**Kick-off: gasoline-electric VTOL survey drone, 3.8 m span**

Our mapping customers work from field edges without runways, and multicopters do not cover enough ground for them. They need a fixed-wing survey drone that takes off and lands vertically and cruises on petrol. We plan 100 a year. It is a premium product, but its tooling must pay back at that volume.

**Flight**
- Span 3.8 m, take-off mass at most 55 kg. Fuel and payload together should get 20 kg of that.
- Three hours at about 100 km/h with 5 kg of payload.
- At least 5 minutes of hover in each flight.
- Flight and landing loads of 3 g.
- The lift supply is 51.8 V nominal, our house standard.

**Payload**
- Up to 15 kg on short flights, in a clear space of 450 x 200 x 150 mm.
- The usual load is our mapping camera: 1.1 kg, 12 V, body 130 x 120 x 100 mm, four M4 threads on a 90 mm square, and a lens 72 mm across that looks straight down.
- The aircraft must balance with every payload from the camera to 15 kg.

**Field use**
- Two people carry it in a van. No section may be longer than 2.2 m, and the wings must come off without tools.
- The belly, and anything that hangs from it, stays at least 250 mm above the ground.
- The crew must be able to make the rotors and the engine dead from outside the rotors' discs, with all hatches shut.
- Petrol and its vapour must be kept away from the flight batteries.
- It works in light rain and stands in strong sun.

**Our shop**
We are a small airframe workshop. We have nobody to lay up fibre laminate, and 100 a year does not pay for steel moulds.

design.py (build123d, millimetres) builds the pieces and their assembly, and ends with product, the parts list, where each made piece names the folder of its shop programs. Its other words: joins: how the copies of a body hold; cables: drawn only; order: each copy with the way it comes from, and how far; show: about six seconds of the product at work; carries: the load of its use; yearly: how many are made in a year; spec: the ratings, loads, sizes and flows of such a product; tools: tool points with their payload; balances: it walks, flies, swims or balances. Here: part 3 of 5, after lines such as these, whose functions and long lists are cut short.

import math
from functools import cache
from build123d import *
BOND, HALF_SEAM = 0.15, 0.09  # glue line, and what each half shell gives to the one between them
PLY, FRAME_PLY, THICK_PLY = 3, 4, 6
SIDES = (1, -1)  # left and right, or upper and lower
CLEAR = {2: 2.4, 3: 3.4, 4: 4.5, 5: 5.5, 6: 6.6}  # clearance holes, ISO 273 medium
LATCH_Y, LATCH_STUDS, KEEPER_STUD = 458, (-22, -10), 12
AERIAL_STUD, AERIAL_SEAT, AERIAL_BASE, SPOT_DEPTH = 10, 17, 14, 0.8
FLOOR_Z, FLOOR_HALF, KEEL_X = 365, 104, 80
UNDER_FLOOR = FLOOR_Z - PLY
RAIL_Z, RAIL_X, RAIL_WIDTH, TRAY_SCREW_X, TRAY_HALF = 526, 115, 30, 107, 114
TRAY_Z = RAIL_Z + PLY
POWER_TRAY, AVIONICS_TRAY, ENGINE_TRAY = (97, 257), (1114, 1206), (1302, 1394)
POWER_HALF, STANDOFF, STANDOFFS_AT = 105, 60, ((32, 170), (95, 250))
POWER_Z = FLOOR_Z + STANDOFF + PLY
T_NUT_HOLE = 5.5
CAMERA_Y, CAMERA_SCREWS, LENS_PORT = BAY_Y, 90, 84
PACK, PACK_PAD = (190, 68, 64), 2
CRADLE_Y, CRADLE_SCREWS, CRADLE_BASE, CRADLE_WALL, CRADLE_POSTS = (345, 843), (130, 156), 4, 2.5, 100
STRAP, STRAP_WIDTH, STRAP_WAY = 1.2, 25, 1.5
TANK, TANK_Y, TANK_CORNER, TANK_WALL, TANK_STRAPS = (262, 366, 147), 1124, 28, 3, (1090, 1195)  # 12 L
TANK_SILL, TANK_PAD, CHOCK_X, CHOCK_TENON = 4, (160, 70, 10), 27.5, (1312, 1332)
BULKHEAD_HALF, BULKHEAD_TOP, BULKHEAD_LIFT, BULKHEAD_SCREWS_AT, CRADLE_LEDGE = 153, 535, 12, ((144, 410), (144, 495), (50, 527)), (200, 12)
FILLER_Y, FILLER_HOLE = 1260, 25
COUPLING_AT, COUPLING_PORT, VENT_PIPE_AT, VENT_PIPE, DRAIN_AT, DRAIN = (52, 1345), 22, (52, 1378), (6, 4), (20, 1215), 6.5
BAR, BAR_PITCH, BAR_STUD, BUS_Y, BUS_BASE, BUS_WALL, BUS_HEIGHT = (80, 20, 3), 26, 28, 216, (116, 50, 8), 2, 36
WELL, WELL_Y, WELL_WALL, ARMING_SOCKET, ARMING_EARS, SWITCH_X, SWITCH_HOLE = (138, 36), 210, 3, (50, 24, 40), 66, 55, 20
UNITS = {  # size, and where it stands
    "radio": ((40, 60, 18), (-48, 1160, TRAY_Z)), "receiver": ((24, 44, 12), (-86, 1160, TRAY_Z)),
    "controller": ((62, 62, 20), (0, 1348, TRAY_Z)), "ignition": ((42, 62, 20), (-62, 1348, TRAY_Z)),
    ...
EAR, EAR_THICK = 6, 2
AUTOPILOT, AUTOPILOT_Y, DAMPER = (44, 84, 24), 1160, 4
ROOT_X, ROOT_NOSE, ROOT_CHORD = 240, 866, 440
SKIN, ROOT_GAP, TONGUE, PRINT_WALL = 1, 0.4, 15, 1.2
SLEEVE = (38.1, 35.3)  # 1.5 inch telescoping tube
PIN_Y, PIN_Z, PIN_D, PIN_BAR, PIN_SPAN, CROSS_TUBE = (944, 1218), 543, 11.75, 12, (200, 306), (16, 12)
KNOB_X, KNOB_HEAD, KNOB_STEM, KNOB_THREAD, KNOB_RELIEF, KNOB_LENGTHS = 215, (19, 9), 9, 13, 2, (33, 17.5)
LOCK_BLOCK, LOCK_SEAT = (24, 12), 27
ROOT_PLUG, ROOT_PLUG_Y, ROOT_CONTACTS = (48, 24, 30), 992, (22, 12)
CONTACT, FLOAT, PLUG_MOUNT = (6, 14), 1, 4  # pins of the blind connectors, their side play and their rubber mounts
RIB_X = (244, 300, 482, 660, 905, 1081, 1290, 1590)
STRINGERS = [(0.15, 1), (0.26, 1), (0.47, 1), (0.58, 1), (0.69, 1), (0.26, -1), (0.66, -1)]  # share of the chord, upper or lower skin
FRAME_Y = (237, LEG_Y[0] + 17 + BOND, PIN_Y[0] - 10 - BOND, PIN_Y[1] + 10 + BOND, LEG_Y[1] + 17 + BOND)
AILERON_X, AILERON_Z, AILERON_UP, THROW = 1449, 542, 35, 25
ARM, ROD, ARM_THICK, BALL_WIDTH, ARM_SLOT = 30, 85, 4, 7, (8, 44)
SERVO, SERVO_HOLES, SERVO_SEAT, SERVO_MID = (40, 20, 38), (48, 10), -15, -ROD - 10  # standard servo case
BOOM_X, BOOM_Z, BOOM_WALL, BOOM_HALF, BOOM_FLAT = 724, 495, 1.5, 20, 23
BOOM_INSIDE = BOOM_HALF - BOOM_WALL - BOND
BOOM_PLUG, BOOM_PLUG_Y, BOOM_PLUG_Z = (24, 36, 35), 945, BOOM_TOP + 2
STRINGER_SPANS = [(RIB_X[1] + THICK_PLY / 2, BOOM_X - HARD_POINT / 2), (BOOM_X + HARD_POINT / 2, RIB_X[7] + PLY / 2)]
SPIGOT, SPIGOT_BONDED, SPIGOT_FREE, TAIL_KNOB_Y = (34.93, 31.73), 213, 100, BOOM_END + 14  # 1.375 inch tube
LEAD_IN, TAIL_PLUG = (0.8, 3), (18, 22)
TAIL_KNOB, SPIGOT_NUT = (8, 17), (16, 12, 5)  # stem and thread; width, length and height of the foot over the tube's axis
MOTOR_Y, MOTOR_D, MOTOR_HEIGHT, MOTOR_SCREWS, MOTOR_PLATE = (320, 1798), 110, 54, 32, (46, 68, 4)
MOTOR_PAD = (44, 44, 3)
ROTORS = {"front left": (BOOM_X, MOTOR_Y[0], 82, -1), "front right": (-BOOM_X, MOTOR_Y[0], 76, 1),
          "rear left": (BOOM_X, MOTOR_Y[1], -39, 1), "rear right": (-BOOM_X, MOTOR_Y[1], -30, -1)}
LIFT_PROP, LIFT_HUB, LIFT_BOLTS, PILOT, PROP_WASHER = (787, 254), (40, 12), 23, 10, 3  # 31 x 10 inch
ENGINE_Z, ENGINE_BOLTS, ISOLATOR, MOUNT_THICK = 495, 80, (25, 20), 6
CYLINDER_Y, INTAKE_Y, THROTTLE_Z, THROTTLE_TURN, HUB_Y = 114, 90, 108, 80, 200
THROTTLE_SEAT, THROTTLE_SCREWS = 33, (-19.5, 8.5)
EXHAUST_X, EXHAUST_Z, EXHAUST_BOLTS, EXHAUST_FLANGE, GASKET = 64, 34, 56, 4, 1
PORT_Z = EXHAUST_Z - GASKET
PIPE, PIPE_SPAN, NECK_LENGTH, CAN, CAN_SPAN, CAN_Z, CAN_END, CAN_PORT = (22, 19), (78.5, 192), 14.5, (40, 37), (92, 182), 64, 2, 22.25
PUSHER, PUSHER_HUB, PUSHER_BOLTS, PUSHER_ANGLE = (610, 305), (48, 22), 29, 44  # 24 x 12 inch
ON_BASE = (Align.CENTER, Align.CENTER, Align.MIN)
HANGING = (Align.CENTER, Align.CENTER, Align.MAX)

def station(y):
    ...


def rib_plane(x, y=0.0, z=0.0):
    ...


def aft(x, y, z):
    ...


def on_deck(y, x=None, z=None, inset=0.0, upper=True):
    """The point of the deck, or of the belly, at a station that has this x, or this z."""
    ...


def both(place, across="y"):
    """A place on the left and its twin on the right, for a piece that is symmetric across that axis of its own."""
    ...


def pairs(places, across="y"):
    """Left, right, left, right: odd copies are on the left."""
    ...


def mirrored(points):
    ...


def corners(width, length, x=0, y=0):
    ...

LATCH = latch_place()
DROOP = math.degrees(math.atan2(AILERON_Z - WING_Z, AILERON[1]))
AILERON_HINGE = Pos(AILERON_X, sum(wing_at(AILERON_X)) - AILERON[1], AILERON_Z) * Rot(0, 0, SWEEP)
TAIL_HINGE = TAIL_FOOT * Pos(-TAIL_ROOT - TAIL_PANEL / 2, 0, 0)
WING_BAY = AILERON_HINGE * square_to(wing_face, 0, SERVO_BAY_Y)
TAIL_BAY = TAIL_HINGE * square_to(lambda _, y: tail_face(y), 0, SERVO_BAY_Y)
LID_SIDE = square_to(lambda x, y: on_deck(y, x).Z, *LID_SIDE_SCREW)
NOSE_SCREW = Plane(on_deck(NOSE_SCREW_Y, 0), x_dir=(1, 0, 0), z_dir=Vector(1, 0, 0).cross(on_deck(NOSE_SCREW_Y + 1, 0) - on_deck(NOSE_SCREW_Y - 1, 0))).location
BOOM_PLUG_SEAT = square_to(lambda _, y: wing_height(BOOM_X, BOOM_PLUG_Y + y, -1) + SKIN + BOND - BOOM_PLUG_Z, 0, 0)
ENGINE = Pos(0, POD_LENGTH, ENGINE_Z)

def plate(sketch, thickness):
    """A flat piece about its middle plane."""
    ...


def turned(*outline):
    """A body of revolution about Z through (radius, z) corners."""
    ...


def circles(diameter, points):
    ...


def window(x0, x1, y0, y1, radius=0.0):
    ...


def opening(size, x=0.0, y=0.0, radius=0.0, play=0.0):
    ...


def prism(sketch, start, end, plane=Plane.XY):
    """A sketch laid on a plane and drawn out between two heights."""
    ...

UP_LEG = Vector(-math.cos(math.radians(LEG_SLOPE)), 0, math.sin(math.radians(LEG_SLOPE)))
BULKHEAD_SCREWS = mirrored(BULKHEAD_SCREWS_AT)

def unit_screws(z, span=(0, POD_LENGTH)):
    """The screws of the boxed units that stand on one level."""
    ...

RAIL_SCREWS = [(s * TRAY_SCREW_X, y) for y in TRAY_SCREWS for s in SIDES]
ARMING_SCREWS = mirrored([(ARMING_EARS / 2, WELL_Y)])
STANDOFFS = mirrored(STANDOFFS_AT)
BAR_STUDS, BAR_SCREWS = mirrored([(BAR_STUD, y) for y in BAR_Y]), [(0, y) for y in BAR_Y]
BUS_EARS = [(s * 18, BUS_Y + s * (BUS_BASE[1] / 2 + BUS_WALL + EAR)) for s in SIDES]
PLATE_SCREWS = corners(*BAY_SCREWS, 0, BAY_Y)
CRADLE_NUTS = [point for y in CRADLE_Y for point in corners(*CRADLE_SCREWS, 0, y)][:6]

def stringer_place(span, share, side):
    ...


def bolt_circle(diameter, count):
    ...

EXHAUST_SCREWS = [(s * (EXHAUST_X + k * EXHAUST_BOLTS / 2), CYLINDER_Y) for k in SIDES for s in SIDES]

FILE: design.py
def make_crankshaft():
    """With the generator's bell and the propeller hub; rods and pistons are left out"""
    pilot = PILOT / 2 - 0.03
    with BuildPart() as crank:
        add(turned((0, 62), (9.97, 62), (9.97, 92.1), (24, 92.1), (24, 135.9), (9.97, 135.9), (9.97, 181), (37, 181), (37, 160), (42, 160), (42, 183), (39, 186),
                   (24, 186), (24, HUB_Y), (pilot, HUB_Y), (pilot, HUB_Y + 24), (0, HUB_Y + 24)))
        add(prism(circles(5, bolt_circle(PUSHER_BOLTS, 6)), HUB_Y - 13, HUB_Y), mode=Mode.SUBTRACT)
    return crank.part


def make_throttle_body():
    """Reed block, injector, barrel, servo posts and pleated air filter, about the throttle's spindle. X points forward, so the servo stands in cool air."""
    with BuildPart() as intake:
        add(prism(opening((50, 52), radius=8), 44 - THROTTLE_Z, -16))
        add(turned((0, -20), (20, -20), (20, 20), (27, 22), (27, 27), (23, 27), (23, 60), (27, 60), (27, 65), (23, 68), (0, 68)))
        with Locations((0, 0, 43)), PolarLocations(23, 20):
            Box(6, 3, 36)
        add(prism(circles(16, [(0, -48)]), 0, 42, Plane.YZ))
        add(prism(opening((26, 22), radius=5), -32, 0, Plane.YZ))
        for z in THROTTLE_SCREWS:
            add(prism(opening((10, 4.4), 0, z), 0, THROTTLE_SEAT, Plane.YZ))
            add(prism(circles(2, [(0, z)]), THROTTLE_SEAT - 6, THROTTLE_SEAT, Plane.YZ), mode=Mode.SUBTRACT)
        add(prism(circles(24, [(0, 0)]), -THROTTLE_Z, 58), mode=Mode.SUBTRACT)
        add(prism(circles(6, [(0, 0)]), -18, 30, Plane.YZ), mode=Mode.SUBTRACT)
    return intake.part


def make_butterfly():
    with BuildPart() as valve:
        Cylinder(11.8, 1.2)
        add(prism(circles(5.94, [(0, 0)]), -17.9, 21, Plane.YZ))
        add(prism(opening((4, 4)), 21, 25, Plane.YZ))
    return valve.part


def make_throttle_servo():
    middle = sum(THROTTLE_SCREWS) / 2
    with BuildPart() as servo:
        add(prism(opening((12, 23), 0, middle, 1), 28, 50, Plane.YZ))
        add(prism(opening((12, 33), 0, middle, 1), THROTTLE_SEAT, THROTTLE_SEAT + 2, Plane.YZ))
        add(prism(circles(CLEAR[2], [(0, z) for z in THROTTLE_SCREWS]), 30, 40, Plane.YZ), mode=Mode.SUBTRACT)
        add(prism(circles(5, [(0, 0)]), 28, 34, Plane.YZ), mode=Mode.SUBTRACT)
    return servo.part


def make_throttle_coupler():
    with BuildPart() as output:
        add(Plane.YZ * turned((0, 21), (5, 21), (5, 27.9), (2.47, 27.9), (2.47, 33.9), (0, 33.9)))
        add(prism(opening((4, 4)), 21, 25.5, Plane.YZ), mode=Mode.SUBTRACT)
    return output.part


def make_plug_cap():
    return turned((0, 0), (10, 0), (10, 14), (8, 16), (8, 24), (6, 26), (0, 26))


def make_isolator():
    radius, length = ISOLATOR[0] / 2, ISOLATOR[1]
    return turned((0, -20), (3, -20), (3, 0), (radius, 0), (radius, length), (3, length), (3, length + 15), (0, length + 15))


def make_exhaust_cap():
    bore = PIPE[0] / 2 - 0.3
    return turned((bore, -30), (bore + 2.5, -30), (bore + 2.5, 1), (bore + 0.5, 3), (0, 3), (0, 0), (bore, 0))


def make_servo():
    """About its shaft, which lies along X."""
    middle = SERVO_MID + ROD
    with BuildPart() as servo:
        add(prism(opening(SERVO, middle, radius=1.5), -5 - SERVO[2], -5, Plane.YZ))
        add(prism(opening((SERVO_HOLES[0] + 7, SERVO[1] - 1), middle, radius=2), SERVO_SEAT, SERVO_SEAT + 2.5, Plane.YZ))
        add(prism(circles(13, [(0, 0)]), -5, -ARM_THICK / 2 - 0.1, Plane.YZ))
        add(prism(circles(6, [(0, 0)]), -12, 0, Plane.YZ), mode=Mode.SUBTRACT)
        add(prism(circles(CLEAR[3], corners(*SERVO_HOLES, middle)), SERVO_SEAT, 0, Plane.YZ), mode=Mode.SUBTRACT)
    return servo.part


def make_servo_arm():
    with BuildPart() as arm:
        with BuildSketch(Plane.YZ):
            Circle(7)
            SlotCenterPoint((0, -ARM / 2), (0, -ARM), 8)
            add(circles(3, [(0, -ARM)]), mode=Mode.SUBTRACT)
        extrude(amount=ARM_THICK / 2, both=True)
        add(prism(circles(5.95, [(0, 0)]), -11.9, 0, Plane.YZ))
    return arm.part


def make_link_ball():
    with BuildPart() as ball:
        Sphere(3.5)
        Cylinder(2.3, BALL_WIDTH)
        Hole(1.55)
    return ball.part


def make_pushrod():
    with BuildPart() as rod:
        add(prism(circles(3, [(0, 0)]), 0, ROD, Plane.YZ))
        for x, way in ((0, 1), (ROD, -1)):
            add(prism(circles(5.5, [(0, 0)]), *sorted((x + 4 * way, x + 20 * way)), Plane.YZ))
            with Locations((x, 0)):
                Cylinder(5.2, 3.6)
                Sphere(3.54, rotation=(0, 0, 90), mode=Mode.SUBTRACT)
    return rod.part


# ---------------------------------------------------------------- bought equipment

def make_unit(name):
    """A boxed unit with an ear at each end"""
    size = UNITS[name][0]
    with BuildPart() as unit:
        add(prism(opening(size, radius=4), 0, size[2]))
        fillet(unit.edges().group_by(Axis.Z)[-1], 1.5)
        add(prism(opening((14, size[1] + 4 * EAR), radius=4), 0, EAR_THICK))
        with GridLocations(0, size[1] + 2 * EAR, 1, 2):
            Hole(CLEAR[4] / 2)
    return unit.part


def rounded_box(size, radius):
    with BuildPart() as box:
        Box(*size, align=ON_BASE)
        fillet(box.edges().filter_by(Axis.X), radius)
    return box.part


def make_autopilot():
    return rounded_box(AUTOPILOT, 2)


def make_battery():
    return rounded_box(PACK, 5)


def make_camera():
    with BuildPart() as camera:
        add(prism(opening((130, 120), radius=12), 0, 100))
        Cylinder(36, 34, align=HANGING)
        add(prism(circles(4, corners(CAMERA_SCREWS, CAMERA_SCREWS)), 0, 8), mode=Mode.SUBTRACT)
    return camera.part


def strap(inside):
    with BuildSketch() as loop:
        offset(inside, STRAP)
        add(inside, mode=Mode.SUBTRACT)
    return plate(loop.sketch, STRAP_WIDTH)


def make_battery_strap():
    return strap(window(-PACK[0] / 2, PACK[0] / 2, STRAP_WAY, CRADLE_BASE + 2 * PACK[2] + PACK_PAD))


def make_tank_strap():
    edge = [(FLOOR_HALF + 0.5, -PLY), (TANK[0] / 2, 9), (TANK[0] / 2, TANK[2])]
    with BuildSketch() as inside:
        Polygon(*edge, *[(-x, z) for x, z in reversed(edge)], align=None)
        fillet(inside.vertices().group_by(Axis.Y)[-1], TANK_CORNER)
    return strap(inside.sketch)


def make_filler():
    radius = FILLER_HOLE / 2 + 0.3
    return turned((0, -10), (radius - 1, -10), (radius, -8), (radius, 0), (20, 0), (20, 10), (18, 12), (0, 12))


def make_vent():
    return turned((1, -10), (3.15, -10), (3.15, 0), (4.5, 0), (4.5, 4), (3, 6), (1, 6))


def make_grommet(diameter, wall):
    hole, lip, bore = diameter / 2, diameter / 2 + 1, diameter / 2 - 2
    return turned((bore, -2), (lip, -2), (lip, 0), (hole, 0), (hole, wall), (lip, wall), (lip, wall + 2), (bore, wall + 2))


def make_pitot():
    return turned((0, -50), (1.5, -49.5), (3, -45), (3, 30), (0, 30))


def make_puck():
    stud = AERIAL_STUD / 2
    return turned((0, -16), (stud, -16), (stud, 0), (AERIAL_SEAT / 2, 0), (AERIAL_SEAT / 2, 3), (26, 3), (26, 10), (22, 14), (0, 15))


def make_aerial_base():
    stud, radius = AERIAL_STUD / 2, AERIAL_SEAT / 2
    return turned((0, -17), (stud, -17), (stud, 0), (radius, 0), (radius, AERIAL_BASE - 2), (radius - 1.5, AERIAL_BASE), (3, AERIAL_BASE), (3, AERIAL_BASE + 8), (0, AERIAL_BASE + 8))


def make_aerial():
    return turned((0, AERIAL_BASE + 10), (3, AERIAL_BASE + 10), (3, AERIAL_BASE), (6.5, AERIAL_BASE), (5.5, 190), (8, 193), (8, 205), (4.5, 208), (4, 234), (0, 236))


def make_hatch_knob():
    return turned((0, -10), (3.15, -10), (3.15, 0), (6, 0), (6, 3), (4, 3), (4, 12), (3, 13), (0, 13))


def latch_foot(start, end, top, width, studs):
    """A block that lies on the curved skin, with studs that are bonded through it."""
    def skin(v):
        point = (LATCH * Pos(0, v, 0)).position
        return Plane(LATCH).to_local_coords(on_deck(point.Y, z=point.Z)).Z
    middle = (start + end) / 2
    slope, level = (skin(middle + 2) - skin(middle - 2)) / 4, skin(middle) + BOND
    with BuildPart() as foot:
        with BuildSketch(Plane.YZ):
            Polygon(*[(v, level + slope * (v - middle)) for v in (start, end)], (end, top), (start, top), align=None)
        extrude(amount=width / 2, both=True)
        add(prism(circles(3, [(0, v) for v in studs]), -6, top))
    return foot.part


def make_latch():
    with BuildPart() as latch:
        add(latch_foot(-25, -5, 5.5, 9, LATCH_STUDS))
        add(prism(window(-4.5, 4.5, -36, -5, 2), 4.5, 6.5))
        add(prism(circles(1.7, [(-16, 3)]), -6, 6, Plane.YZ), mode=Mode.SUBTRACT)
    return latch.part


def make_keeper():
    with BuildPart() as keeper:
        add(latch_foot(KEEPER_STUD - 6, KEEPER_STUD + 8, 5, 6, [KEEPER_STUD]))
        add(prism(window(-4, 4, KEEPER_STUD + 4, KEEPER_STUD + 9), 2.1, 3.9), mode=Mode.SUBTRACT)
    return keeper.part


def make_latch_loop():
    path = window(-6.5, 6.5, -16, KEEPER_STUD + 4.75, 1.8).wire()
    with BuildPart() as loop:
        sweep(Plane(path @ 0, z_dir=path % 0) * circles(1.5, [(0, 0)]), path)
    return loop.part


def connector(outline, depth, pins, male, contact=CONTACT):
    """One half of a keyed connector, with tapered pins or countersunk bores; the halves meet at z = 0, and the plug lies above."""
    radius, length = contact[0] / 2, contact[1]
    pin = turned((0, -length), (radius / 2, -length), (radius, radius - length), (radius, ROOT_GAP), (0, ROOT_GAP))
    bore = turned((0, -length - 0.5), (radius, -length - 0.5), (radius, -0.8), (radius + 0.8, 0), (0, 0))
    with BuildPart() as half:
        add(prism(outline, *((ROOT_GAP, depth) if male else (-depth, 0))))
        with Locations(*pins):
            add(pin if male else bore, mode=Mode.ADD if male else Mode.SUBTRACT)
    return half.part


def blind_connector(size, pins, male, wall):
    """The plug has a flange for the rubber mount that lies on its wall."""
    with BuildPart() as half:
        add(connector(opening(size, radius=4), size[2], pins, male))
        if male:
            add(wall * prism(opening(size, radius=7, play=FLOAT + PLUG_MOUNT), PLUG_MOUNT, PLUG_MOUNT + 2))
    return half.part


def make_root_connector(male):
    return blind_connector(ROOT_PLUG, [*corners(*ROOT_CONTACTS, -5), (17, 0)], male, Pos(0, 0, RIB_X[0] + THICK_PLY / 2 - ROOT_X))


def make_boom_connector(male):
    return blind_connector(BOOM_PLUG, [*corners(13, 24), (0, 3)], male, BOOM_PLUG_SEAT)


def make_tail_connector(male):
    """The plug hangs on a coiled lead, and is mated by hand before the tail goes on."""
    return connector(circles(TAIL_PLUG[0] if male else SPIGOT[1] - 2 * BOND, [(0, 0)]), TAIL_PLUG[1], [(-4.5, 0), (4.5, 0), (0, 4.5)], male, (3, 8))


def make_arming_socket():
    with BuildPart() as socket:
        add(prism(opening(ARMING_SOCKET, radius=3), 0, ARMING_SOCKET[2]))
        add(prism(opening((ARMING_EARS + 2 * EAR, 14), radius=4), 0, EAR_THICK))
        add(prism(circles(CLEAR[4], [(x, 0) for x, _ in ARMING_SCREWS]), 0, EAR_THICK), mode=Mode.SUBTRACT)
        add(prism(circles(10, mirrored([(12, 0)])), 0, 21), mode=Mode.SUBTRACT)
    return socket.part


def make_arming_plug():
    with BuildPart() as plug:
        add(prism(window(-22, 22, -46, 0, 5), -8, 8, Plane.XZ))
        add(prism(window(-16, 16, -41, -20, 4), -8, 8, Plane.XZ), mode=Mode.SUBTRACT)
        add(prism(circles(10, mirrored([(12, 0)])), -1, 20))
    return plug.part


def make_switch():
    """A round rocker that snaps into the floor from below."""
    radius = SWITCH_HOLE / 2
    with BuildPart() as switch:
        add(turned((0, -2), (radius + 1.5, -2), (radius + 1.5, 0), (radius, 0), (radius, PLY), (radius + 0.6, PLY), (radius, PLY + 5), (radius, 22), (0, 22)))
        with BuildSketch(Plane.YZ):
            Polygon((-7, -2), (-7, -6), (7, -3), (7, -2), align=None)
        extrude(amount=6, both=True)
    return switch.part


def make_fuel_coupling():
    stud, body = AERIAL_STUD / 2, COUPLING_PORT / 2 - 1
    return turned((0, -30), (6, -30), (6, -36), (body - 1, -36), (body, -35), (body, 0), (stud, 0), (stud, 12), (3, 12), (3, 26), (0, 26))


def make_standoff():
    with BuildPart() as standoff:
        with BuildSketch():
            RegularPolygon(4, 6, major_radius=False)
        extrude(amount=STANDOFF)
        Cylinder(2, 6, align=HANGING)
        add(prism(circles(4, [(0, 0)]), STANDOFF - 10, STANDOFF), mode=Mode.SUBTRACT)
    return standoff.part


# ---------------------------------------------------------------- fasteners

@cache
def make_screw(d, length, button=False):
    """ISO 4762, or ISO 7380 with a button head."""
    head, key = ({3: (5.7, 2), 4: (7.6, 2.5), 5: (9.5, 3)} if button else {2: (3.8, 1.5), 3: (5.5, 2.5), 4: (7, 3), 5: (8.5, 4), 6: (10, 5)})[d]
    height = 0.55 * d if button else d
    crown = [(0.5, 0.15), (0.45, 0.4), (0.22, 1)] if button else [(0.5, 0.9), (0.45, 1)]
    with BuildPart() as screw:
        add(turned((0, -length), (0.38 * d, -length), (d / 2, 0.12 * d - length), (d / 2, 0), (head / 2, 0), *[(r * head, z * height) for r, z in crown], (0, height)))
        with BuildSketch(Plane.XY.offset(height)):
            RegularPolygon(key / 2, 6, major_radius=False)
        extrude(amount=-0.55 * height, mode=Mode.SUBTRACT)
    return screw.part

@cache
def make_nut(d, flats, height, collar=0.0):
    with BuildPart() as nut:
        with BuildSketch():
            RegularPolygon(flats / 2, 6, major_radius=False)
        extrude(amount=height)
        if collar:
            Cylinder(0.45 * flats, height + collar, align=ON_BASE)
        Hole(d / 2)
    return nut.part


def make_t_nut():
    return turned((2, -1.5), (6.5, -1.5), (6.5, 0), (T_NUT_HOLE / 2, 0), (T_NUT_HOLE / 2, 2.8), (2, 2.8))


def make_anchor_nut():
    return turned((1.5, 0), (8, 0), (8, 0.6), (2.6, 0.6), (2.6, 3.6), (1.5, 3.6))


# ---------------------------------------------------------------- places

ACROSS, ALONG = rib_plane(0).location, aft(0, 0, 0).location
BOOM = Pos(BOOM_X, 0, BOOM_Z)
MOTORS = [Pos(x, y, BOOM_Z + BOOM_INSIDE + MOTOR_PAD[2]) for x, y, _, _ in ROTORS.values()]
BELLS = [place * Rot(0, 0, rotor[2]) for place, rotor in zip(MOTORS, ROTORS.values())]
CRANK = ENGINE * ALONG * Rot(0, 0, -PUSHER_ANGLE)
THROTTLE = ENGINE * Pos(0, INTAKE_Y, THROTTLE_Z) * Rot(0, 0, -90)
EXHAUST = ENGINE * Pos(EXHAUST_X, CYLINDER_Y, 0)
SURFACES = {  # hinge on the left, 0 for left or 1 for right, angle as drawn, range from there
    "left aileron": (AILERON_HINGE, 0, AILERON_UP - DROOP, [-AILERON_UP - THROW, 0]),
    "right aileron": (AILERON_HINGE, 1, -DROOP, [-THROW, AILERON_UP]),
    "left ruddervator": (TAIL_HINGE, 0, 0, [-THROW, THROW]),
    "right ruddervator": (TAIL_HINGE, 1, -THROW, [0, 2 * THROW])}
BAYS = pairs([WING_BAY, TAIL_BAY], "x")
BALL_X = (ARM_THICK + BALL_WIDTH) / 2
EARS = [(host, Pos(x, y, z)) for host, z, points in (
    ("Avionics tray-1", TRAY_Z, unit_screws(TRAY_Z, AVIONICS_TRAY)), ("Engine tray-1", TRAY_Z, unit_screws(TRAY_Z, ENGINE_TRAY)),
    ("Power tray-1", POWER_Z, unit_screws(POWER_Z) + BUS_EARS), ("Floor-1", FLOOR_Z, unit_screws(FLOOR_Z) + ARMING_SCREWS)) for x, y in points]
T_NUTS = [*[(host, place * Pos(0, 0, -PLY)) for host, place in EARS],
          *[("Power tray-1", Pos(x, y, POWER_Z - PLY)) for x, y in BAR_SCREWS],
          *[("Floor-1", Pos(x, y, UNDER_FLOOR)) for x, y in PLATE_SCREWS + CRADLE_NUTS + STANDOFFS],
          *[(f"Rail-{1 + (x < 0)}", Pos(x, y, RAIL_Z - THICK_PLY)) for x, y in RAIL_SCREWS],
          *[("Front wing frame-1", station(FRAME_Y[2] + FRAME_PLY / 2).location * Pos(x, z)) for x, z in BULKHEAD_SCREWS]]


def linkage(local, pivot=0, turning=True, across="z"):
    """A place on each of the four linkages; pivot is 0 at the hinge and -ROD at the servo."""
    return [both(hinge * Pos(0, pivot, 0) * Rot(angle * turning, 0, 0) * local, across)[side] for hinge, side, angle, _ in SURFACES.values()]


def pushrods():
    return [both(hinge * Pos(0, -ROD, 0) * Pos((Rot(angle, 0, 0) * Pos(BALL_X, 0, -ARM)).position) * ACROSS, "z")[side]
            for hinge, side, angle, _ in SURFACES.values()]


# ---------------------------------------------------------------- the list of pieces

def made(material, finish, *names, **more):
    return {name: {"folder": name.lower().replace(" ", "_"), "material": material, "finish": finish, **more} for name in names}


def bought(what, grams, finish="black plastic", **more):
    return {"bought": what, "grams": grams, "finish": finish, **more}


def tapped(d, points, start, end, male=False, pitch=None):
    pitch = pitch or {2: 0.4, 3: 0.5, 4: 0.7, 5: 0.8, 6: 1}[d]
    return [{"male": male, "d": d, "pitch": pitch, "from": [x, y, start], "to": [x, y, end]} for x, y in points]


WHITE, ALLOY, STRONG_ALLOY, BLACK_METAL = "white paint", "aluminium 6061-T6", "aluminium 7075-T6", "black paint"
LIFT_MOTOR = "brushless outrunner motor 110 x 54, 14S 51.8 V, 110 KV, 5500 W, on two 6901-ZZ bearings"
TWIN = "120 cc two-stroke twin engine with fuel injection, 12 hp, with 180 W generator"
WING_SERVO = "digital servo 40 x 20 x 38, 12 V, 4 N m, 3.1 A at stall, steel gears, with 30 mm arm"
MICRO_SERVO = "micro servo 23 x 12 x 22, 7.4 V, 1 N m, with coupler"
LINK = "M3 pushrod with two ball links, 85 centres"
MIDDLE = [(0, 0)]
RIBS = [f"Wing rib {letter}" for letter in "ABCDEFGH"]
HINGE_RIBS = ["Inner hinge rib", "Wing servo rib", "Outer hinge rib"]
SPAR_CAPS = ["Inner spar cap", "Middle spar cap", "Outer spar cap"]
SCREWS = {  # every screw and knob without a lock nut has a locking patch on its thread, a heat-proof one at the exhausts; all are drawn plain
    "Hatch screw": "ISO7380 M4x8", "Ear screw": "ISO7380 M4x8", "Tray screw": "ISO7380 M4x12", "Plate screw": "ISO7380 M4x8", "Cover screw": "ISO7380 M3x6",
    "Camera screw": "ISO7380 M4x8", "Controller screw": "ISO7380 M3x8", "Board screw": "ISO7380 M3x18", "Leg screw": "ISO4762 M6x20",
    "Stud screw": "ISO4762 M5x16", "Motor screw": "ISO4762 M4x16", "Lift screw": "ISO4762 M4x25", "Pusher screw": "ISO4762 M5x35",
    "Exhaust screw": "ISO4762 M5x12", "Throttle screw": "ISO4762 M2x6", "Servo screw": "ISO4762 M3x6", "Link screw": "ISO4762 M3x12",
    "Front boom screw": "ISO4762 M6x100", "Rear boom screw": "ISO4762 M6x80",
    "Board nut": "ISO10511 M3", "Stud nut": "ISO10511 M5", "Boom nut": "ISO10511 M6", "Engine nut": "ISO10511 M6",
    "Nose screw": "ISO7380 M4x8", "Standoff screw": "ISO7380 M4x10", "Cradle screw": "ISO7380 M4x10", "Bulkhead screw": "ISO7380 M4x12",
    "Coupling nut": "ISO4035 M10x0.75", "Firewall washer": "ISO7089 M6", "Aerial nut": "ISO4035 M10x0.75", "Insert": "INSERT M4x6"}
PIECES = {
    **made("ABS", WHITE, "Pod left", "Pod right", "Hatch", "Rear hatch", "Left upper skin", "Left lower skin", "Right upper skin", "Right lower skin",
           "Tail outer skin", "Tail inner skin", "Boom top", "Boom bottom", "Aileron", "Ruddervator"),
    **made("PA12", WHITE, "Left winglet", "Right winglet", "Tail top", "Tail socket", "Front saddle", "Rear saddle",
           "Front leg fairing", "Rear leg fairing", "Tail servo cover"),
    **made("PA12", "black plastic", "Foot", "Puck pad", "Aerial pad", "Hatch pad", "Left hatch lug", "Right hatch lug",
           "Front lip", "Rear lip", "Hatch ledge", "Switch well", "Firewall collar", "Battery cradle", "Bus base", "Bus cover"),
    **made("plywood", "plywood", "Nose frame", "Bay frame", "Front wing frame", "Rear wing frame", "Aft frame", "Firewall", "Floor", "Rail", "Power tray",
           "Avionics tray", "Engine tray", "Sill", "Hatch rail", "Stub rib", *RIBS, "Tail rib", "Wing web", "Tail web",
           "Bay keel", "Tank keel", "Aft keel", "Front leg rib", "Rear leg rib", "Bulkhead", "Cradle ledge", "Tank chock", "Boom web",
           "Inner stringer", "Outer stringer", *SPAR_CAPS),
    **made(ALLOY, "aluminium", "Payload plate", "Leg pad", "Centre sleeve", "Cross tube", "Probe bush", "Hard point", *HINGE_RIBS,
           "Tail hinge rib", "Tail servo rib", "Spar bush", "Boom post", "Motor plate", "Motor pad", "Boom spigot", "Pusher washer",
           "Exhaust flange", "Exhaust neck", "Silencer can", "Silencer end", "Silencer baffle", "Exhaust pipe"),
    **made(ALLOY, "aluminium", "Lock block", threads=[{"male": False, "d": 5, "pitch": 0.8, "from": [0, LOCK_SEAT, 0], "to": [0, SLEEVE[0] / 2, 0]}]),
    **made(STRONG_ALLOY, "aluminium", "Root pin",
           threads=[{"male": False, "d": 5, "pitch": 0.8, "from": [0, PIN_D / 2, KNOB_X - PIN_SPAN[0]], "to": [0, -PIN_D / 2, KNOB_X - PIN_SPAN[0]]}]),
    **made(STRONG_ALLOY, "aluminium", "Upper cap", "Lower cap"), **made(STRONG_ALLOY, BLACK_METAL, "Leg bow"),
    **made(ALLOY, WHITE, "Wing servo cover"), **made(ALLOY, BLACK_METAL, "Tail sleeve", "Sleeve collar", "Lift washer", "Aileron horn", "Tail horn"),
    **made(STRONG_ALLOY, BLACK_METAL, "Wing knob", "Joiner knob", threads=tapped(5, MIDDLE, -KNOB_RELIEF, -KNOB_THREAD, True)),
    **made(STRONG_ALLOY, BLACK_METAL, "Tail knob", threads=tapped(5, MIDDLE, -KNOB_RELIEF, -TAIL_KNOB[1], True)),
    **made(ALLOY, "aluminium", "Spigot nut", threads=[{"male": False, "d": 5, "pitch": 0.8, "from": [0, SPIGOT[1] / 2 - BOND, 0], "to": [0, SPIGOT_NUT[2], 0]}]),
    **made("stainless steel 304", "stainless steel", "Aileron wire", "Tail wire"),
    **made("HDPE", "white plastic", "Tank"), **made("copper", "copper", "Exhaust gasket"),
    **made("copper", "copper", "Bus bar", threads=tapped(5, mirrored([(BAR_STUD, 0)]), BAR[2] / 2, -BAR[2] / 2)),
    **made("ABS", "white plastic", "Belly strip", "Boom strip", "Nose tube", "Tail nose tube"),
    **made("rubber NBR", "black rubber", "Bulkhead gasket", "Root plug mount", "Boom plug mount"),
    **made("foam", "dark grey plastic", "Damper pad", "Battery pad", "Tank pad", "Left fairing plug", "Right fairing plug"), **made("FR4", "green plastic", "Servo board"),
    **{name: {"bought": size, **({"finish": "blackened steel"} if size.startswith(("ISO4762", "ISO10511")) else {})} for name, size in SCREWS.items()},
    "T-nut": bought("pronged T-nut M4 for plywood", 1.2, "zinc steel", threads=tapped(4, MIDDLE, 2.8, -1.5)),
    "Anchor nut": bought("self-locking anchor nut M3 with a 16 mm base for bonding", 1.3, "stainless steel", threads=tapped(3, MIDDLE, 0, 3.6)),
    "Boom washer": bought("large washer 18 x 6.4 x 1.6, ISO 7093", 2.8, "zinc steel"),
    "Spacer": bought("nylon spacer 6 x 3.2 x 8", 0.2, "white plastic"),
    "Standoff": bought("aluminium hexagon standoff M4 x 60, male and female", 8, "aluminium", threads=tapped(4, MIDDLE, 0, -6, True) + tapped(4, MIDDLE, STANDOFF, STANDOFF - 10)),
    "Bar screw": bought("nylon cap screw M4 x 16", 0.4, "white plastic", threads=tapped(4, MIDDLE, 0, -16, True)),
    "Clocking pin": bought("spring pin 3 x 24, ISO 8752", 1, "blackened steel"),
    **{name: bought(f"self-adhesive EPDM sponge tape 8 x 2, {length} long", grams, "grey plastic", material="foam")
       for name, length, grams in (("Front tape", 330, 1), ("Rear tape", 400, 1), ("Ledge tape", 1125, 3))},
    "Joiner": bought("ground carbon tube 35 x 29 x 1300 with two 6 mm holes", 605, material="carbon fibre"),
    "Inner spar": bought("roll-wrapped carbon tube 38.1 x 35.3 x 850, plies at 0 and 45 degrees", 212, material="carbon fibre"),
    "Outer spar": bought("roll-wrapped carbon tube 25 x 22 x 865", 150, material="carbon fibre"),
    "Tail spar": bought("roll-wrapped carbon tube 16 x 14 x 644", 47, material="carbon fibre"),
    "Motor base": bought(LIFT_MOTOR, 150, BLACK_METAL, threads=tapped(4, corners(MOTOR_SCREWS, MOTOR_SCREWS), 0, 8)),
    "Motor stator": bought(LIFT_MOTOR, 500, "copper"),
    "Motor bearing": bought(LIFT_MOTOR, 10, "steel"),
    "Motor bell": bought(LIFT_MOTOR, 330, BLACK_METAL, threads=tapped(4, bolt_circle(LIFT_BOLTS, 4), MOTOR_HEIGHT, MOTOR_HEIGHT - 12)),
    "Motor controller": bought("brushless motor controller 14S 51.8 V 120 A, potted, with heat sink", 190, "aluminium"),
    "Clockwise propeller": bought("carbon propeller 31 x 10, clockwise", 120),
    "Anticlockwise propeller": bought("carbon propeller 31 x 10, anticlockwise", 120),
    "Pusher": bought("carbon pusher propeller 24 x 12", 170),
    "Engine": bought(TWIN, 2250, "aluminium", threads=tapped(5, EXHAUST_SCREWS, PORT_Z, PORT_Z - 8.5)),
    "Crankshaft": bought(TWIN, 1000, "blackened steel", threads=tapped(5, bolt_circle(PUSHER_BOLTS, 6), HUB_Y, HUB_Y - 13)),
    "Throttle body": bought(TWIN, 330, threads=[{"male": False, "d": 2, "pitch": 0.4, "from": [THROTTLE_SEAT, 0, z], "to": [THROTTLE_SEAT - 6, 0, z]} for z in THROTTLE_SCREWS]),
    "Butterfly": bought(TWIN, 12, "brass"),
    "Plug cap": bought(TWIN, 25, "#3a2420 plastic"),
    "Isolator": bought("rubber isolator 25 x 20 with two M6 studs", 28, "black rubber",
                       threads=tapped(6, MIDDLE, 0, -20, True) + tapped(6, MIDDLE, ISOLATOR[1], ISOLATOR[1] + 15, True)),
    "Exhaust cap": bought("rubber storage cap 21.4 x 30, taken off before the engine starts", 8, "#c8141e plastic", material="rubber FKM"),
    "Throttle servo": bought(MICRO_SERVO, 20), "Throttle coupler": bought(MICRO_SERVO, 2),
    "Servo": bought(WING_SERVO, 72),
    "Servo arm": bought(WING_SERVO, 6, threads=[{"male": False, "d": 3, "pitch": 0.5, "from": [ARM_THICK / 2, 0, -ARM], "to": [-ARM_THICK / 2, 0, -ARM]}]),
    "Pushrod": bought(LINK, 6, "steel"), "Link ball": bought(LINK, 1, "steel"),
    "Battery": bought("lithium polymer pack 7S 25.9 V 12 Ah 25C with protection, thermistor and keyed socket", 1700, "#28406e plastic"),
    "Backup battery": bought("lithium pack 3S 11.1 V 2.2 Ah 25C with protection and thermistor", 180, "#28406e plastic"),
    "Autopilot": bought("autopilot 5 V 3 W with two supply inputs, three inertial units and two barometers", 75, "#d9731a plastic"),
    "Radio": bought("telemetry radio 5 V 4 W, 30 km", 60), "Receiver": bought("pilot's receiver 5 V 0.5 W", 15),
    "Engine controller": bought("engine control unit 12 V 5 W with 7.4 V 2 A throttle output", 110), "Ignition": bought("twin ignition unit 12 V 8 W", 150, "aluminium"),
    "Regulator": bought("generator rectifier and regulator 12 V 180 W", 120, "aluminium"),
    "Fuel pump": bought("fuel pump 12 V 10 W with filter and 3 bar regulator", 160, "aluminium"),
    "Header tank": bought("header tank 150 ml", 55, "white plastic"), "Airspeed sensor": bought("airspeed sensor 5 V", 10),
    "Camera": bought("mapping camera 61 Mpx, 12 V 10 W", 1100, threads=tapped(4, corners(CAMERA_SCREWS, CAMERA_SCREWS), 0, 8)),
    "Battery strap": bought("hook-and-loop strap 25 x 800", 17, material="fabric"), "Tank strap": bought("hook-and-loop strap 25 x 900", 20, material="fabric"),
    "Filler": bought("expanding tank stopper with weighted suction hose, fill nipple and vent nipple", 35, material="rubber NBR"),
    "Fuel coupling": bought("self-sealing dry-break fuel coupling, bulkhead M10, 5 mm bore", 25, "aluminium", threads=tapped(AERIAL_STUD, MIDDLE, 0, 12, True, 0.75)),
    "Vent pipe": bought("stainless tube 6 x 4 x 56", 7, "stainless steel"),
    "Frame grommet": bought("membrane grommet 22 x 18 for a 4 mm wall", 3, "black rubber", material="rubber NBR"),
    "Vent": bought("membrane breather for the battery bay", 4, "steel"), "Grommet": bought("grommet 18 x 14 for a 9 mm wall", 2, "black rubber", material="rubber NBR"),
    "Boom grommet": bought("grommet 22 x 18 for a 2.5 mm wall", 2, "black rubber", material="rubber NBR"),
    "Pitot": bought("pitot-static probe 6 x 80", 8, "steel"),
    "Puck": bought("satellite antenna puck with receiver 5 V", 45, threads=tapped(AERIAL_STUD, MIDDLE, 0, -16, True, 0.75)),
    "Compass": bought("three-axis compass sensor 5 V, potted, CAN bus", 8),
    "Aerial base": bought("bulkhead antenna mount M10 with M6 stud", 15, "chrome",
                          threads=tapped(AERIAL_STUD, MIDDLE, 0, -17, True, 0.75) + tapped(6, MIDDLE, AERIAL_BASE, AERIAL_BASE + 8, True)),
    "Aerial": bought("rod antenna 900 MHz", 30, threads=tapped(6, MIDDLE, AERIAL_BASE, AERIAL_BASE + 10)),
    "Dipole": bought("self-adhesive dipole antenna 2.4 GHz for the pilot's receiver", 4),
    "Hatch knob": bought("lifting knob 8 x 13 with a 6.3 stem for bonding", 5, "steel"),
    "Latch": bought("miniature toggle latch", 6, "blackened steel"), "Keeper": bought("keeper for a toggle latch", 2, "blackened steel"),
    "Latch loop": bought("spring wire clip of a toggle latch", 1, "steel"),
    "Root socket": bought("wing socket, 4 x 120 A and 14 x 5 A contacts", 45), "Root plug": bought("wing plug with flange, 4 x 120 A and 14 x 5 A contacts", 45),
    "Boom socket": bought("boom socket with side exits, 4 x 120 A and 7 x 5 A contacts", 40),
    "Boom plug": bought("boom plug with flange and side exit, 4 x 120 A and 7 x 5 A contacts", 40),
    "Tail jack": bought("round socket, 3 x 5 A", 9), "Tail plug": bought("round latching plug, 3 x 5 A", 9),
    "Pack fuse": bought("closed fuse holder with bolt-down MIDI fuse 70 V 200 A", 45),
    "Pack monitor": bought("Hall current and voltage sensor 60 V 400 A", 30),
    "Arming socket": bought("anti-spark arming switch socket 60 V 400 A with two 10 mm contacts", 70),
    "Arming plug": bought("arming loop plug 400 A", 35, "#c8141e plastic"),
    "Master switch": bought("sealed round rocker switch 20 mm, 14 V 20 A", 8), "Engine switch": bought("sealed round rocker switch 20 mm, 14 V 20 A, red", 8, "#c8141e plastic"),
}


# ---------------------------------------------------------------- joins, joints and drives

def some(name, *numbers):
    return [f"{name}-{n}" for n in numbers]


def run(name, first, last):
    return some(name, *range(first, last + 1))


def joined(how, piece, *others):
    return [[piece, other, how] for other in others]


FRAMES = ["Nose frame-1", "Bay frame-1", "Front wing frame-1", "Rear wing frame-1", "Aft frame-1"]
LEG_RIBS, FAIRINGS, HATCH_LUGS = ["Front leg rib-1", "Rear leg rib-1"], ["Front leg fairing-1", "Rear leg fairing-1"], ["Left hatch lug-1", "Right hatch lug-1"]
LIPS, TAPES = ["Front lip-1", "Rear lip-1", "Hatch ledge-1"], ["Front tape-1", "Rear tape-1", "Ledge tape-1"]
SWITCH_COPIES = ["Master switch-1", "Engine switch-1"]


def t_nuts(host):
    return [f"T-nut-{k}" for k, (name, _) in enumerate(T_NUTS, 1) if name == host]


def ear_screws(host):
    return [f"Ear screw-{k}" for k, (name, _) in enumerate(EARS, 1) if name == host]


def stringers(i, skin):
    return [f"{name} stringer-{2 * k + i}" for name in ("Inner", "Outer") for k, (_, side) in enumerate(STRINGERS) if side == skin]


def cover_nuts(k):
    return some("Anchor nut", k + 8, k + 12)


def side_joins(i, hand):
    """The bonds, welds and fits of one side; i is 1 on the left and 2 on the right."""
    def own(*names):
        return [f"{name}-{i}" for name in names]
    upper, lower, tip, pod = f"{hand} upper skin-1", f"{hand} lower skin-1", f"{hand} winglet-1", f"Pod {hand.lower()}-1"
    wing_ribs = own(*RIBS, "Hard point", *HINGE_RIBS)
    tail_ribs = some("Tail rib", i, i + 2) + some("Tail hinge rib", i, i + 2) + own("Tail servo rib")
    bonds = [
        [pod, *FRAMES, *LEG_RIBS, *LIPS, "Firewall collar-1", "Switch well-1", "Puck pad-1", "Aerial pad-1", "Probe bush-1", *run("Belly strip", 1, 4),
         *own("Stub rib", "Sill", "Latch", "Bay keel", "Tank keel", "Aft keel")],
        ["Firewall-1", *own("Rail", "Aft keel")], [*own("Aft keel"), FRAMES[4]], ["Floor-1", *own("Tank chock")],
        [*own("Stub rib", "Root socket"), "Centre sleeve-1", *some("Cross tube", 1, 2)],
        [f"{hand} fairing plug-1", pod, FRAMES[2], *own("Stub rib")], ["Centre sleeve-1", *own("Lock block")], [*own("Rail"), *FRAMES[2:]], [*own("Sill"), FRAMES[0]], [*own("Cross tube"), FRAMES[1 + i]],
        ["Floor-1", LEG_RIBS[i - 1], *own("Leg pad", "Bay keel", "Tank keel")], [*own("Bay keel"), FRAMES[0], LEG_RIBS[0]], [*own("Tank keel"), *FRAMES[2:4]],
        [*own("Leg pad"), LEG_RIBS[i - 1], FRAMES[3 * i - 2]], [*own("Leg bow"), FAIRINGS[i - 1], *some("Foot", 2 * i - 1, 2 * i)],
        ["Hatch-1", *own("Hatch rail", "Keeper")], [HATCH_LUGS[i - 1], FRAMES[3]],
        own("Inner spar", *RIBS[:6], "Hard point") + some("Spar bush", i, i + 2),
        own("Outer spar", *RIBS[6:], *HINGE_RIBS) + some("Spar bush", i, i + 2) + [tip],
        *[[pin, *own(*RIBS[:2])] for pin in some("Root pin", i, i + 2)], own("Wing web", *RIBS[6:], *HINGE_RIBS, "Compass"),
        own("Root plug mount", RIBS[0], "Root plug"), own("Boom plug mount", "Boom plug"), own("Inner spar", *SPAR_CAPS[:2]), own("Outer spar", SPAR_CAPS[2]),
        *[[name, *own(*(RIBS[2:4] if "Inner" in name else RIBS[4:]))] for skin in SIDES for name in stringers(i, skin)],
        [upper, lower, tip, *wing_ribs, *stringers(i, 1), *own("Wing web", "Nose tube", *SPAR_CAPS)],
        [lower, tip, *wing_ribs, *stringers(i, -1), *own("Wing web", "Nose tube", "Boom plug mount"), *cover_nuts(i)],
        own("Tail nose tube", "Tail outer skin", "Tail inner skin"), *[own(half) + some("Boom strip", i, i + 2) for half in ("Boom top", "Boom bottom")],
        own("Aileron", "Aileron horn", "Aileron wire"), own("Ruddervator", "Tail horn", "Tail wire"),
        own("Boom top", "Boom bottom", "Upper cap", "Boom spigot", "Front saddle", "Rear saddle", "Boom socket"), own("Boom bottom", "Lower cap", "Boom spigot"),
        *[own(cap, "Boom spigot") + some("Boom post", i, i + 2) + some("Boom web", i, i + 2) for cap in ("Upper cap", "Lower cap")], own("Front saddle", "Boom post"),
        [*own("Rear saddle"), f"Boom post-{i + 2}"], own("Upper cap") + some("Motor plate", i, i + 2), own("Lower cap") + some("Anchor nut", *range(i, 9, 2)),
        own("Boom spigot", "Tail jack", "Spigot nut"), own("Tail sleeve", "Sleeve collar", "Tail socket"),
        [*own("Tail spar", "Tail socket"), "Tail top-1", *tail_ribs], own("Tail web") + tail_ribs,
        [*own("Tail outer skin", "Tail inner skin", "Tail web", "Tail socket"), "Tail top-1", *tail_ribs],
        [*own("Tail inner skin", "Tail web", "Tail socket"), "Tail top-1", *tail_ribs, *cover_nuts(i + 2)]]
    return [*[join for bond in bonds for join in joined("glue", *bond)],
            *joined("weld", *own("Silencer can", "Exhaust neck", "Exhaust pipe"), *some("Silencer end", i, i + 2)),
            [*own("Exhaust neck", "Exhaust flange"), "weld"], [*own("Silencer end", "Silencer baffle"), "weld"],
            *[[f"Clocking pin-{k}", f"Root pin-{k}", "press"] for k in (i, i + 2)],
            [*own("Tail plug", "Tail jack"), "press"],  # held by sprung contacts and its latch
            [*own("Exhaust cap", "Exhaust pipe"), "press"],
            [*own("Latch loop", "Latch"), "linked"],
            [*own("Latch loop", "Keeper"), "clamp"],  # a lever past centre pulls the loop tight; it is drawn shut and has no joint
            *joined("tie", *own("Tank strap"), "Tank-1", "Floor-1"),  # all straps are closed by hook and loop
            *joined("tie", *own("Battery strap"), "Battery cradle-1", *some("Battery", i, i + 2)),
            [*own("Battery pad", "Battery"), "glue"]]


def all_joins():
    return [*side_joins(1, "Left"), *side_joins(2, "Right"),
            *joined("glue", "Pod left-1", "Pod right-1", "Vent-1"), *joined("glue", "Floor-1", *FRAMES, "Switch well-1", "Vent pipe-1"), ["Pitot-1", "Probe bush-1", "glue"],
            ["Hatch-1", "Hatch knob-1", "glue"], *joined("glue", "Damper pad-1", "Avionics tray-1", "Autopilot-1"), ["Firewall-1", "Firewall collar-1", "glue"],
            *[[lip, tape, "glue"] for lip, tape in zip(LIPS, TAPES)], [LIPS[1], FRAMES[1], "glue"], *joined("glue", LIPS[2], FRAMES[3], "Aerial pad-1", "Hatch pad-1"),
            *joined("glue", "Bulkhead-1", "Bulkhead gasket-1", "Tank pad-1", "Cradle ledge-1"), ["Dipole-1", FRAMES[3], "glue"],
            *[[switch, "Floor-1", "snap"] for switch in SWITCH_COPIES],
            *[[f"T-nut-{k}", host, "press"] for k, (host, _) in enumerate(T_NUTS, 1)],  # held by prongs driven into the plywood
            *[[f"Insert-{k}", host, "press"] for k, host in enumerate(["Aerial pad-1", "Hatch pad-1", *HATCH_LUGS, LIPS[0]], 1)],  # knurled, and melted in
            *joined("press", "Firewall-1", *run("Grommet", 1, 4)), *joined("press", FRAMES[2], *run("Frame grommet", 1, 4)),  # grommets are held by their lips
            *[[f"Boom grommet-{k}", f"Boom bottom-{2 - k % 2}", "press"] for k in range(1, 5)],
            ["Filler-1", "Tank-1", "press"],  # its own screw swells the rubber behind the tank's wall
            ["Arming plug-1", "Arming socket-1", "press"]]  # held by sprung contacts, and pulled by hand


PROPELLERS = ["Clockwise propeller-1", "Anticlockwise propeller-1", "Anticlockwise propeller-2", "Clockwise propeller-2"]


def mechanism():
    """Bodies, joints, loops and drives. Servo arm and horn are equally long, so each surface turns as its servo does."""
    bodies, joints, loops, drives = {"airframe": []}, [], [], []

    def hinge(name, copies, at, axis, on="airframe", **more):
        bodies[name] = copies
        joints.append({"name": name, "type": "hinge", "on": on, "moves": name, "at": list(at), "axis": list(axis), **more})

    def drive(name, by, rated, peak, speed):
        drives.append({"joint": name, "by": by, "rated": rated, "peak": peak, "speed": speed})

    for k, (name, rotor) in enumerate(ROTORS.items(), 1):
        hinge(f"{name} rotor", [f"Motor bell-{k}", PROPELLERS[k - 1], f"Lift washer-{k}", *run("Lift screw", 4 * k - 3, 4 * k)], MOTORS[k - 1].position, (0, 0, rotor[3]))
        drive(f"{name} rotor", [f"Motor stator-{k}", f"Motor bell-{k}"], 5, 9, 5500 * 6)
    hinge("pusher", ["Crankshaft-1", "Pusher-1", "Pusher washer-1", *run("Pusher screw", 1, 6)], (CRANK * Pos(0, 0, CYLINDER_Y)).position, (0, -1, 0))
    drive("pusher", ["Engine-1", "Crankshaft-1"], 10, 11, 8500 * 6)
    hinge("throttle", ["Butterfly-1", "Throttle coupler-1"], THROTTLE.position, (0, -1, 0), range=[0, THROTTLE_TURN])
    drive("throttle", ["Throttle servo-1", "Throttle coupler-1"], 0.5, 1, 400)
    for k, (name, (place, side, _, reach)) in enumerate(SURFACES.items(), 1):
        axis = Plane(both(place, "x")[side]).x_dir
        pieces = ("Aileron", "Aileron horn", "Aileron wire") if "aileron" in name else ("Ruddervator", "Tail horn", "Tail wire")
        horn_ball, arm_ball = (linkage(Pos(BALL_X, 0, -ARM), pivot)[k - 1].position for pivot in (0, -ROD))
        hinge(f"{name} servo", [f"Servo arm-{k}", f"Link ball-{k + 4}", f"Link screw-{k + 4}"], linkage(Pos(), -ROD)[k - 1].position, axis, range=reach)
        hinge(f"{name} rod", [f"Pushrod-{k}"], arm_ball, axis, on=f"{name} servo")  # both ball links work in one plane, as hinges
        hinge(name, [*(f"{piece}-{side + 1}" for piece in pieces), f"Link ball-{k}", f"Link screw-{k}"], both(place)[side].position, axis)
        loops.append({"between": [f"{name} rod", name], "at": list(horn_ball), "axis": list(axis)})
        drive(f"{name} servo", [f"Servo-{k}", f"Servo arm-{k}"], 2.5, 4, 400)
    return {"bodies": bodies, "joints": joints, "loops": loops, "drives": drives}


# ---------------------------------------------------------------- order of assembly

ABOVE, BELOW, AHEAD, BEHIND, LEFT, RIGHT = (0, 0, 1), (0, 0, -1), (0, -1, 0), (0, 1, 0), (1, 0, 0), (-1, 0, 0)


def put(copies, way=None, travel=40, **more):
    step = {"put": [copies] if isinstance(copies, str) else copies, **more}
    return step if way is None else {**step, "from": list(way), "travel": travel}


def group(name, *steps):
    return {"group": name, "steps": list(steps)}


def directions(place, i):
    """Outboard, aft and up at a hinge, on side i."""
    plane = Plane(both(place)[i - 1])
    return plane.x_dir, plane.y_dir * SIDES[i - 1], plane.z_dir


def servo_rib_steps(k, out, rib):
    """A servo is screwed to its rib on the bench. In service a short hexagon key reaches the screws through the bay."""
    return group(f"servo rib {k}", put(rib), put([f"Servo-{k}", f"Servo arm-{k}"], out), put(some("Servo screw", k, k + 4, k + 8, k + 12), out))


def servo_steps(k, out, up, cover):
    return [put(cover, -up), put(some("Cover screw", k, k + 4), -Plane(BAYS[k - 1]).z_dir, 20),
            put([f"Pushrod-{k}", *some("Link ball", k, k + 4)], out, 20), put(some("Link screw", k, k + 4), out, 20)]


def wing_steps(i, hand):
    side, (out, back, up) = Vector(SIDES[i - 1], 0, 0), directions(AILERON_HINGE, i)
    nose = -Plane(linkage(Pos())[i - 1]).y_dir
    return group(
        f"wing {i}", put(f"Outer spar-{i}"), put(f"Spar bush-{i + 2}", -side, 160), put(f"Spar bush-{i}", -side), put(f"Inner spar-{i}", -side, 160),
        *[put(f"{name}-{i}", -side, 900) for name in (RIBS[5], RIBS[4], "Hard point", *RIBS[3::-1])],
        *[step for k in (i, i + 2) for step in (group(f"root pin {k}", put(f"Root pin-{k}"), put(f"Clocking pin-{k}", AHEAD)), put(f"@root pin {k}", -side, 90))],
        group(f"root plug {i}", put(f"Root plug-{i}"), put(f"Root plug mount-{i}", -side)), put(f"@root plug {i}", path=[list(side * 23), [0, 0, 70]]),
        servo_rib_steps(i, out, f"Wing servo rib-{i}"),
        *[put(name, side, 720) for name in (f"{HINGE_RIBS[0]}-{i}", f"{RIBS[6]}-{i}", f"@servo rib {i}")],
        *[put(f"{name}-{i}", side, 260) for name in (RIBS[7], HINGE_RIBS[2])], put(f"Wing web-{i}", back),
        put([f"Compass-{i}", *[f"{name}-{i}" for name in SPAR_CAPS]], ABOVE),
        *[put([f"{name} stringer-{2 * k + i}" for name in ("Inner", "Outer")], -Plane(both(stringer_place(STRINGER_SPANS[0], *row), "z")[i - 1]).y_dir)
          for k, row in enumerate(STRINGERS)],
        group(f"lower skin {i}", put(f"{hand} lower skin-1"), put([f"Nose tube-{i}", f"Boom plug mount-{i}", *cover_nuts(i)], ABOVE), put(f"Boom plug-{i}", ABOVE)),
        put(f"@lower skin {i}", BELOW, 80), put(f"{hand} upper skin-1", ABOVE, 80),
        group(f"aileron {i}", put(f"Aileron-{i}"), put(f"Aileron horn-{i}", nose, 50)), put(f"@aileron {i}", back, 110),
        put(f"{hand} winglet-1", side), put(f"Aileron wire-{i}", out, 840), *servo_steps(i, out, up, f"Wing servo cover-{i}"))


def tail_panel_steps(i):
    out, back, up = directions(TAIL_HINGE, i)
    nose = -Plane(linkage(Pos())[i + 1]).y_dir
    return group(
        f"tail panel {i}", put(f"Tail spar-{i}"), servo_rib_steps(i + 2, out, f"Tail servo rib-{i}"), put(f"@servo rib {i + 2}", out, 360),
        *[put(f"{name}-{k}", way, 220) for name in ("Tail rib", "Tail hinge rib") for k, way in ((i, out), (i + 2, -out))],
        put(f"Tail web-{i}", back), group(f"inner skin {i}", put(f"Tail inner skin-{i}"), put([f"Tail nose tube-{i}", *cover_nuts(i + 2)], up)),
        put(f"@inner skin {i}", -up, 60), put(f"Tail outer skin-{i}", up),
        group(f"ruddervator {i}", put(f"Ruddervator-{i}"), put(f"Tail horn-{i}", nose, 50)), put(f"@ruddervator {i}", back, 100),
        put(f"Tail socket-{i}", out), put(f"Tail wire-{i}", out, 680), *servo_steps(i + 2, out, up, f"Tail servo cover-{i}"),
        put(f"Tail sleeve-{i}", AHEAD, 60), put(f"Sleeve collar-{i}", AHEAD))


def boom_steps(i):
    motors = [step for k in (i, i + 2) for step in (
        put(f"Motor pad-{k}", ABOVE), put([f"Motor base-{k}", f"Motor stator-{k}", *some("Motor bearing", 2 * k - 1, 2 * k), f"Motor bell-{k}"], ABOVE),
        put(run("Motor screw", 4 * k - 3, 4 * k), BELOW, 60))]
    return group(
        f"boom {i}", put(f"Boom top-{i}"), put(f"Upper cap-{i}", BELOW), put(some("Motor plate", i, i + 2), BELOW), put(some("Boom post", i, i + 2), BELOW),
        put([*some("Boom web", i, i + 2), *some("Boom strip", i, i + 2)], BELOW),
        put(f"Boom spigot-{i}", BELOW), put(f"Spigot nut-{i}", BEHIND, 110), put(f"Tail jack-{i}", BEHIND), put(f"Front saddle-{i}", ABOVE), put(f"Rear saddle-{i}", ABOVE), put(f"Boom socket-{i}", ABOVE),
        group(f"boom floor {i}", put(f"Boom bottom-{i}"), put(f"Lower cap-{i}", ABOVE), put(some("Anchor nut", *range(i, 9, 2)), ABOVE)),
        put(f"@boom floor {i}", BELOW), put(some("Boom grommet", i, i + 2), BELOW), put(some("Motor controller", i, i + 2), BELOW),
        put(some("Controller screw", *range(i, 9, 2)), BELOW), *motors)


def exhaust_steps(i):
    return [group(f"exhaust {i}", put(f"Exhaust flange-{i}"), put(f"Exhaust neck-{i}", ABOVE), put(f"Silencer can-{i}", ABOVE),
                  group(f"baffle {i}", put(f"Silencer end-{i}"), put(f"Silencer baffle-{i}", BEHIND)), put(f"@baffle {i}", AHEAD, 80),
                  put(f"Silencer end-{i + 2}", BEHIND), put(f"Exhaust pipe-{i}", ABOVE)),
            put(f"Exhaust gasket-{i}", ABOVE, 10), put(f"@exhaust {i}", (LEFT, RIGHT)[i - 1], 160), put(some("Exhaust screw", i, i + 2), ABOVE, 30), put(f"Exhaust cap-{i}", ABOVE)]


def pod_steps():
    sides = ((1, LEFT), (2, RIGHT))
    return [
        put("Floor-1"), put(FRAMES[0], BELOW, 160), put(FRAMES[1], path=[[0, 0, -5], [0, 700, 0]]),
        group("wing frame", put(FRAMES[2]), put([*t_nuts(FRAMES[2]), *run("Frame grommet", 1, 4)], BEHIND)), put("@wing frame", BEHIND, 520),
        put(FRAMES[3], path=[[0, 0, -5], [0, 700, 0]]), put([*t_nuts("Floor-1"), "Switch well-1"], BELOW), put(some("Tank chock", 1, 2), ABOVE), put("Dipole-1", AHEAD),
        *[step for i, _ in sides for step in (group(f"rail {i}", put(f"Rail-{i}"), put(t_nuts(f"Rail-{i}"), BELOW)),
                                              put(f"@rail {i}", path=[[0, 8, 0], [-40 * SIDES[i - 1], 0, 0], [0, 700, 0]]))],
        put(FRAMES[4], BEHIND), put(HATCH_LUGS, BEHIND), *[put(f"Insert-{k}", -Plane(place).z_dir, 12) for k, place in enumerate(both(LID_SIDE), 3)],
        put(some("Leg pad", 1, 2), BELOW), put(LEG_RIBS, BELOW), put([*some("Bay keel", 1, 2), *some("Tank keel", 1, 2)], BELOW),
        put(some("Cross tube", 1, 2), LEFT, 500), put(some("Sill", 1, 2), ABOVE, 140),
        group("sleeve", put("Centre sleeve-1"), put(some("Lock block", 1, 2), ABOVE)), put("@sleeve", ABOVE, 90),
        put("Stub rib-1", LEFT), put("Stub rib-2", RIGHT), put(["Left fairing plug-1", "Right fairing plug-1"], AHEAD),
        put("Tank-1", path=[[0, 0, TANK_SILL + 0.5], [0, -565, 0], [0, 0, 300]]), put(some("Tank strap", 1, 2), in_place="tied"),
        put(some("Aft keel", 1, 2), BEHIND),
        group("firewall", put("Firewall-1"), put("Firewall collar-1", AHEAD), put(run("Grommet", 1, 4), BEHIND), put(run("Isolator", 1, 4), BEHIND),
              put(run("Firewall washer", 1, 4), AHEAD), put(run("Engine nut", 1, 4), AHEAD)),
        put("@firewall", BEHIND, 60),
        group("ledge", put(LIPS[2]), put(["Aerial pad-1", "Hatch pad-1"], BELOW), put(some("Insert", 1, 2), BELOW, 12)), put("@ledge", ABOVE), put(LIPS[1], ABOVE, 70),
        put("Pod left-1", LEFT, 260), put("Puck pad-1", path=[[0, 0, -2], [-260, 0, 0]]), put(run("Belly strip", 1, 4), RIGHT, 260), put("Pod right-1", RIGHT, 260),
        group("front lip", put(LIPS[0]), put("Insert-5", -Plane(NOSE_SCREW).z_dir, 12)), put("@front lip", path=[[0, 25, 0], [0, 0, 150]]), put(TAPES, in_place="threaded"),
        *[step for i, way in sides for step in (put(f"Root socket-{i}", way), put(f"Latch-{i}", Plane(both(LATCH)[i - 1]).z_dir))],
        *[step for i in (1, 2) for step in (
            group(f"legs {i}", put(f"Leg bow-{i}"), put(FAIRINGS[i - 1], BELOW), put(f"Foot-{2 * i - 1}", -UP_LEG), put(f"Foot-{2 * i}", (UP_LEG.X, 0, -UP_LEG.Z))),
            put(f"@legs {i}", BELOW, 60))],
        put(run("Leg screw", 1, 4), BELOW),
        put("Probe bush-1", AHEAD), put("Pitot-1", AHEAD, 60), put(["Puck-1", "Aerial base-1", "Vent-1"], ABOVE), put("Aerial-1", ABOVE),
        put("Aerial nut-1", path=[[0, 0, -30], [0, -120, 0], [0, 0, 100]]), put("Aerial nut-2", path=[[0, 0, -9], [0, 100, 0], [0, 0, 80]])]


def equipment_steps():
    by_hatch = [[0, -30, 0], [0, 0, BULKHEAD_LIFT], [0, -330, 0], [0, 0, 280]]
    return [
        put("Filler-1", ABOVE, 100), put(["Fuel coupling-1", "Vent pipe-1", *SWITCH_COPIES], BELOW, 80), put("Coupling nut-1", ABOVE, 250),
        group("bulkhead", put("Bulkhead-1"), put(["Bulkhead gasket-1", "Tank pad-1"], BEHIND), put("Cradle ledge-1", AHEAD)),
        put("@bulkhead", path=by_hatch), put(run("Bulkhead screw", 1, 6), path=by_hatch),
        put(["Fuel pump-1", "Header tank-1", "Arming socket-1", *run("Standoff", 1, 4)], ABOVE, 300), put(ear_screws("Floor-1"), ABOVE, 300),
        group("power tray", put("Power tray-1"), put(t_nuts("Power tray-1"), BELOW), put("Bus base-1", ABOVE),
              *[step for i in (1, 2) for step in (group(f"bar {i}", put(f"Bus bar-{i}"), put(some("Stud screw", 2 * i - 1, 2 * i), BELOW)), put(f"@bar {i}", ABOVE))],
              put([*some("Bar screw", 1, 2), *run("Stud nut", 1, 4)], ABOVE),
              put(["Backup battery-1", *some("Pack fuse", 1, 2), "Pack monitor-1", "Airspeed sensor-1"], ABOVE), put(ear_screws("Power tray-1")[:-2], ABOVE)),
        put("@power tray", path=[[0, 0, 6], [0, 200, 0], [0, 0, 220]]), put(run("Standoff screw", 1, 4), ABOVE, 220),
        put("Bus cover-1", ABOVE, 220), put(ear_screws("Power tray-1")[-2:], ABOVE, 220),
        group("avionics tray", put("Avionics tray-1"), put(t_nuts("Avionics tray-1"), BELOW), put(["Radio-1", "Receiver-1", "Damper pad-1", *run("Spacer", 1, 4)], ABOVE),
              put(["Autopilot-1", "Servo board-1"], ABOVE), put([*run("Ear screw", 1, 4), *run("Board screw", 1, 4)], ABOVE), put(run("Board nut", 1, 4), BELOW)),
        put("@avionics tray", ABOVE, 100),
        group("engine tray", put("Engine tray-1"), put(t_nuts("Engine tray-1"), BELOW), put(["Engine controller-1", "Ignition-1", "Regulator-1"], ABOVE),
              put(run("Ear screw", 5, 10), ABOVE)),
        put("@engine tray", ABOVE, 100), put(run("Tray screw", 1, 8), ABOVE, 100),
        put(["Engine-1", "Crankshaft-1", "Throttle body-1", "Butterfly-1", *some("Plug cap", 1, 2)], BEHIND), put(run("Engine nut", 5, 8), BEHIND, 15),
        put(["Throttle servo-1", "Throttle coupler-1"], AHEAD), put(some("Throttle screw", 1, 2), AHEAD), *exhaust_steps(1), *exhaust_steps(2)]
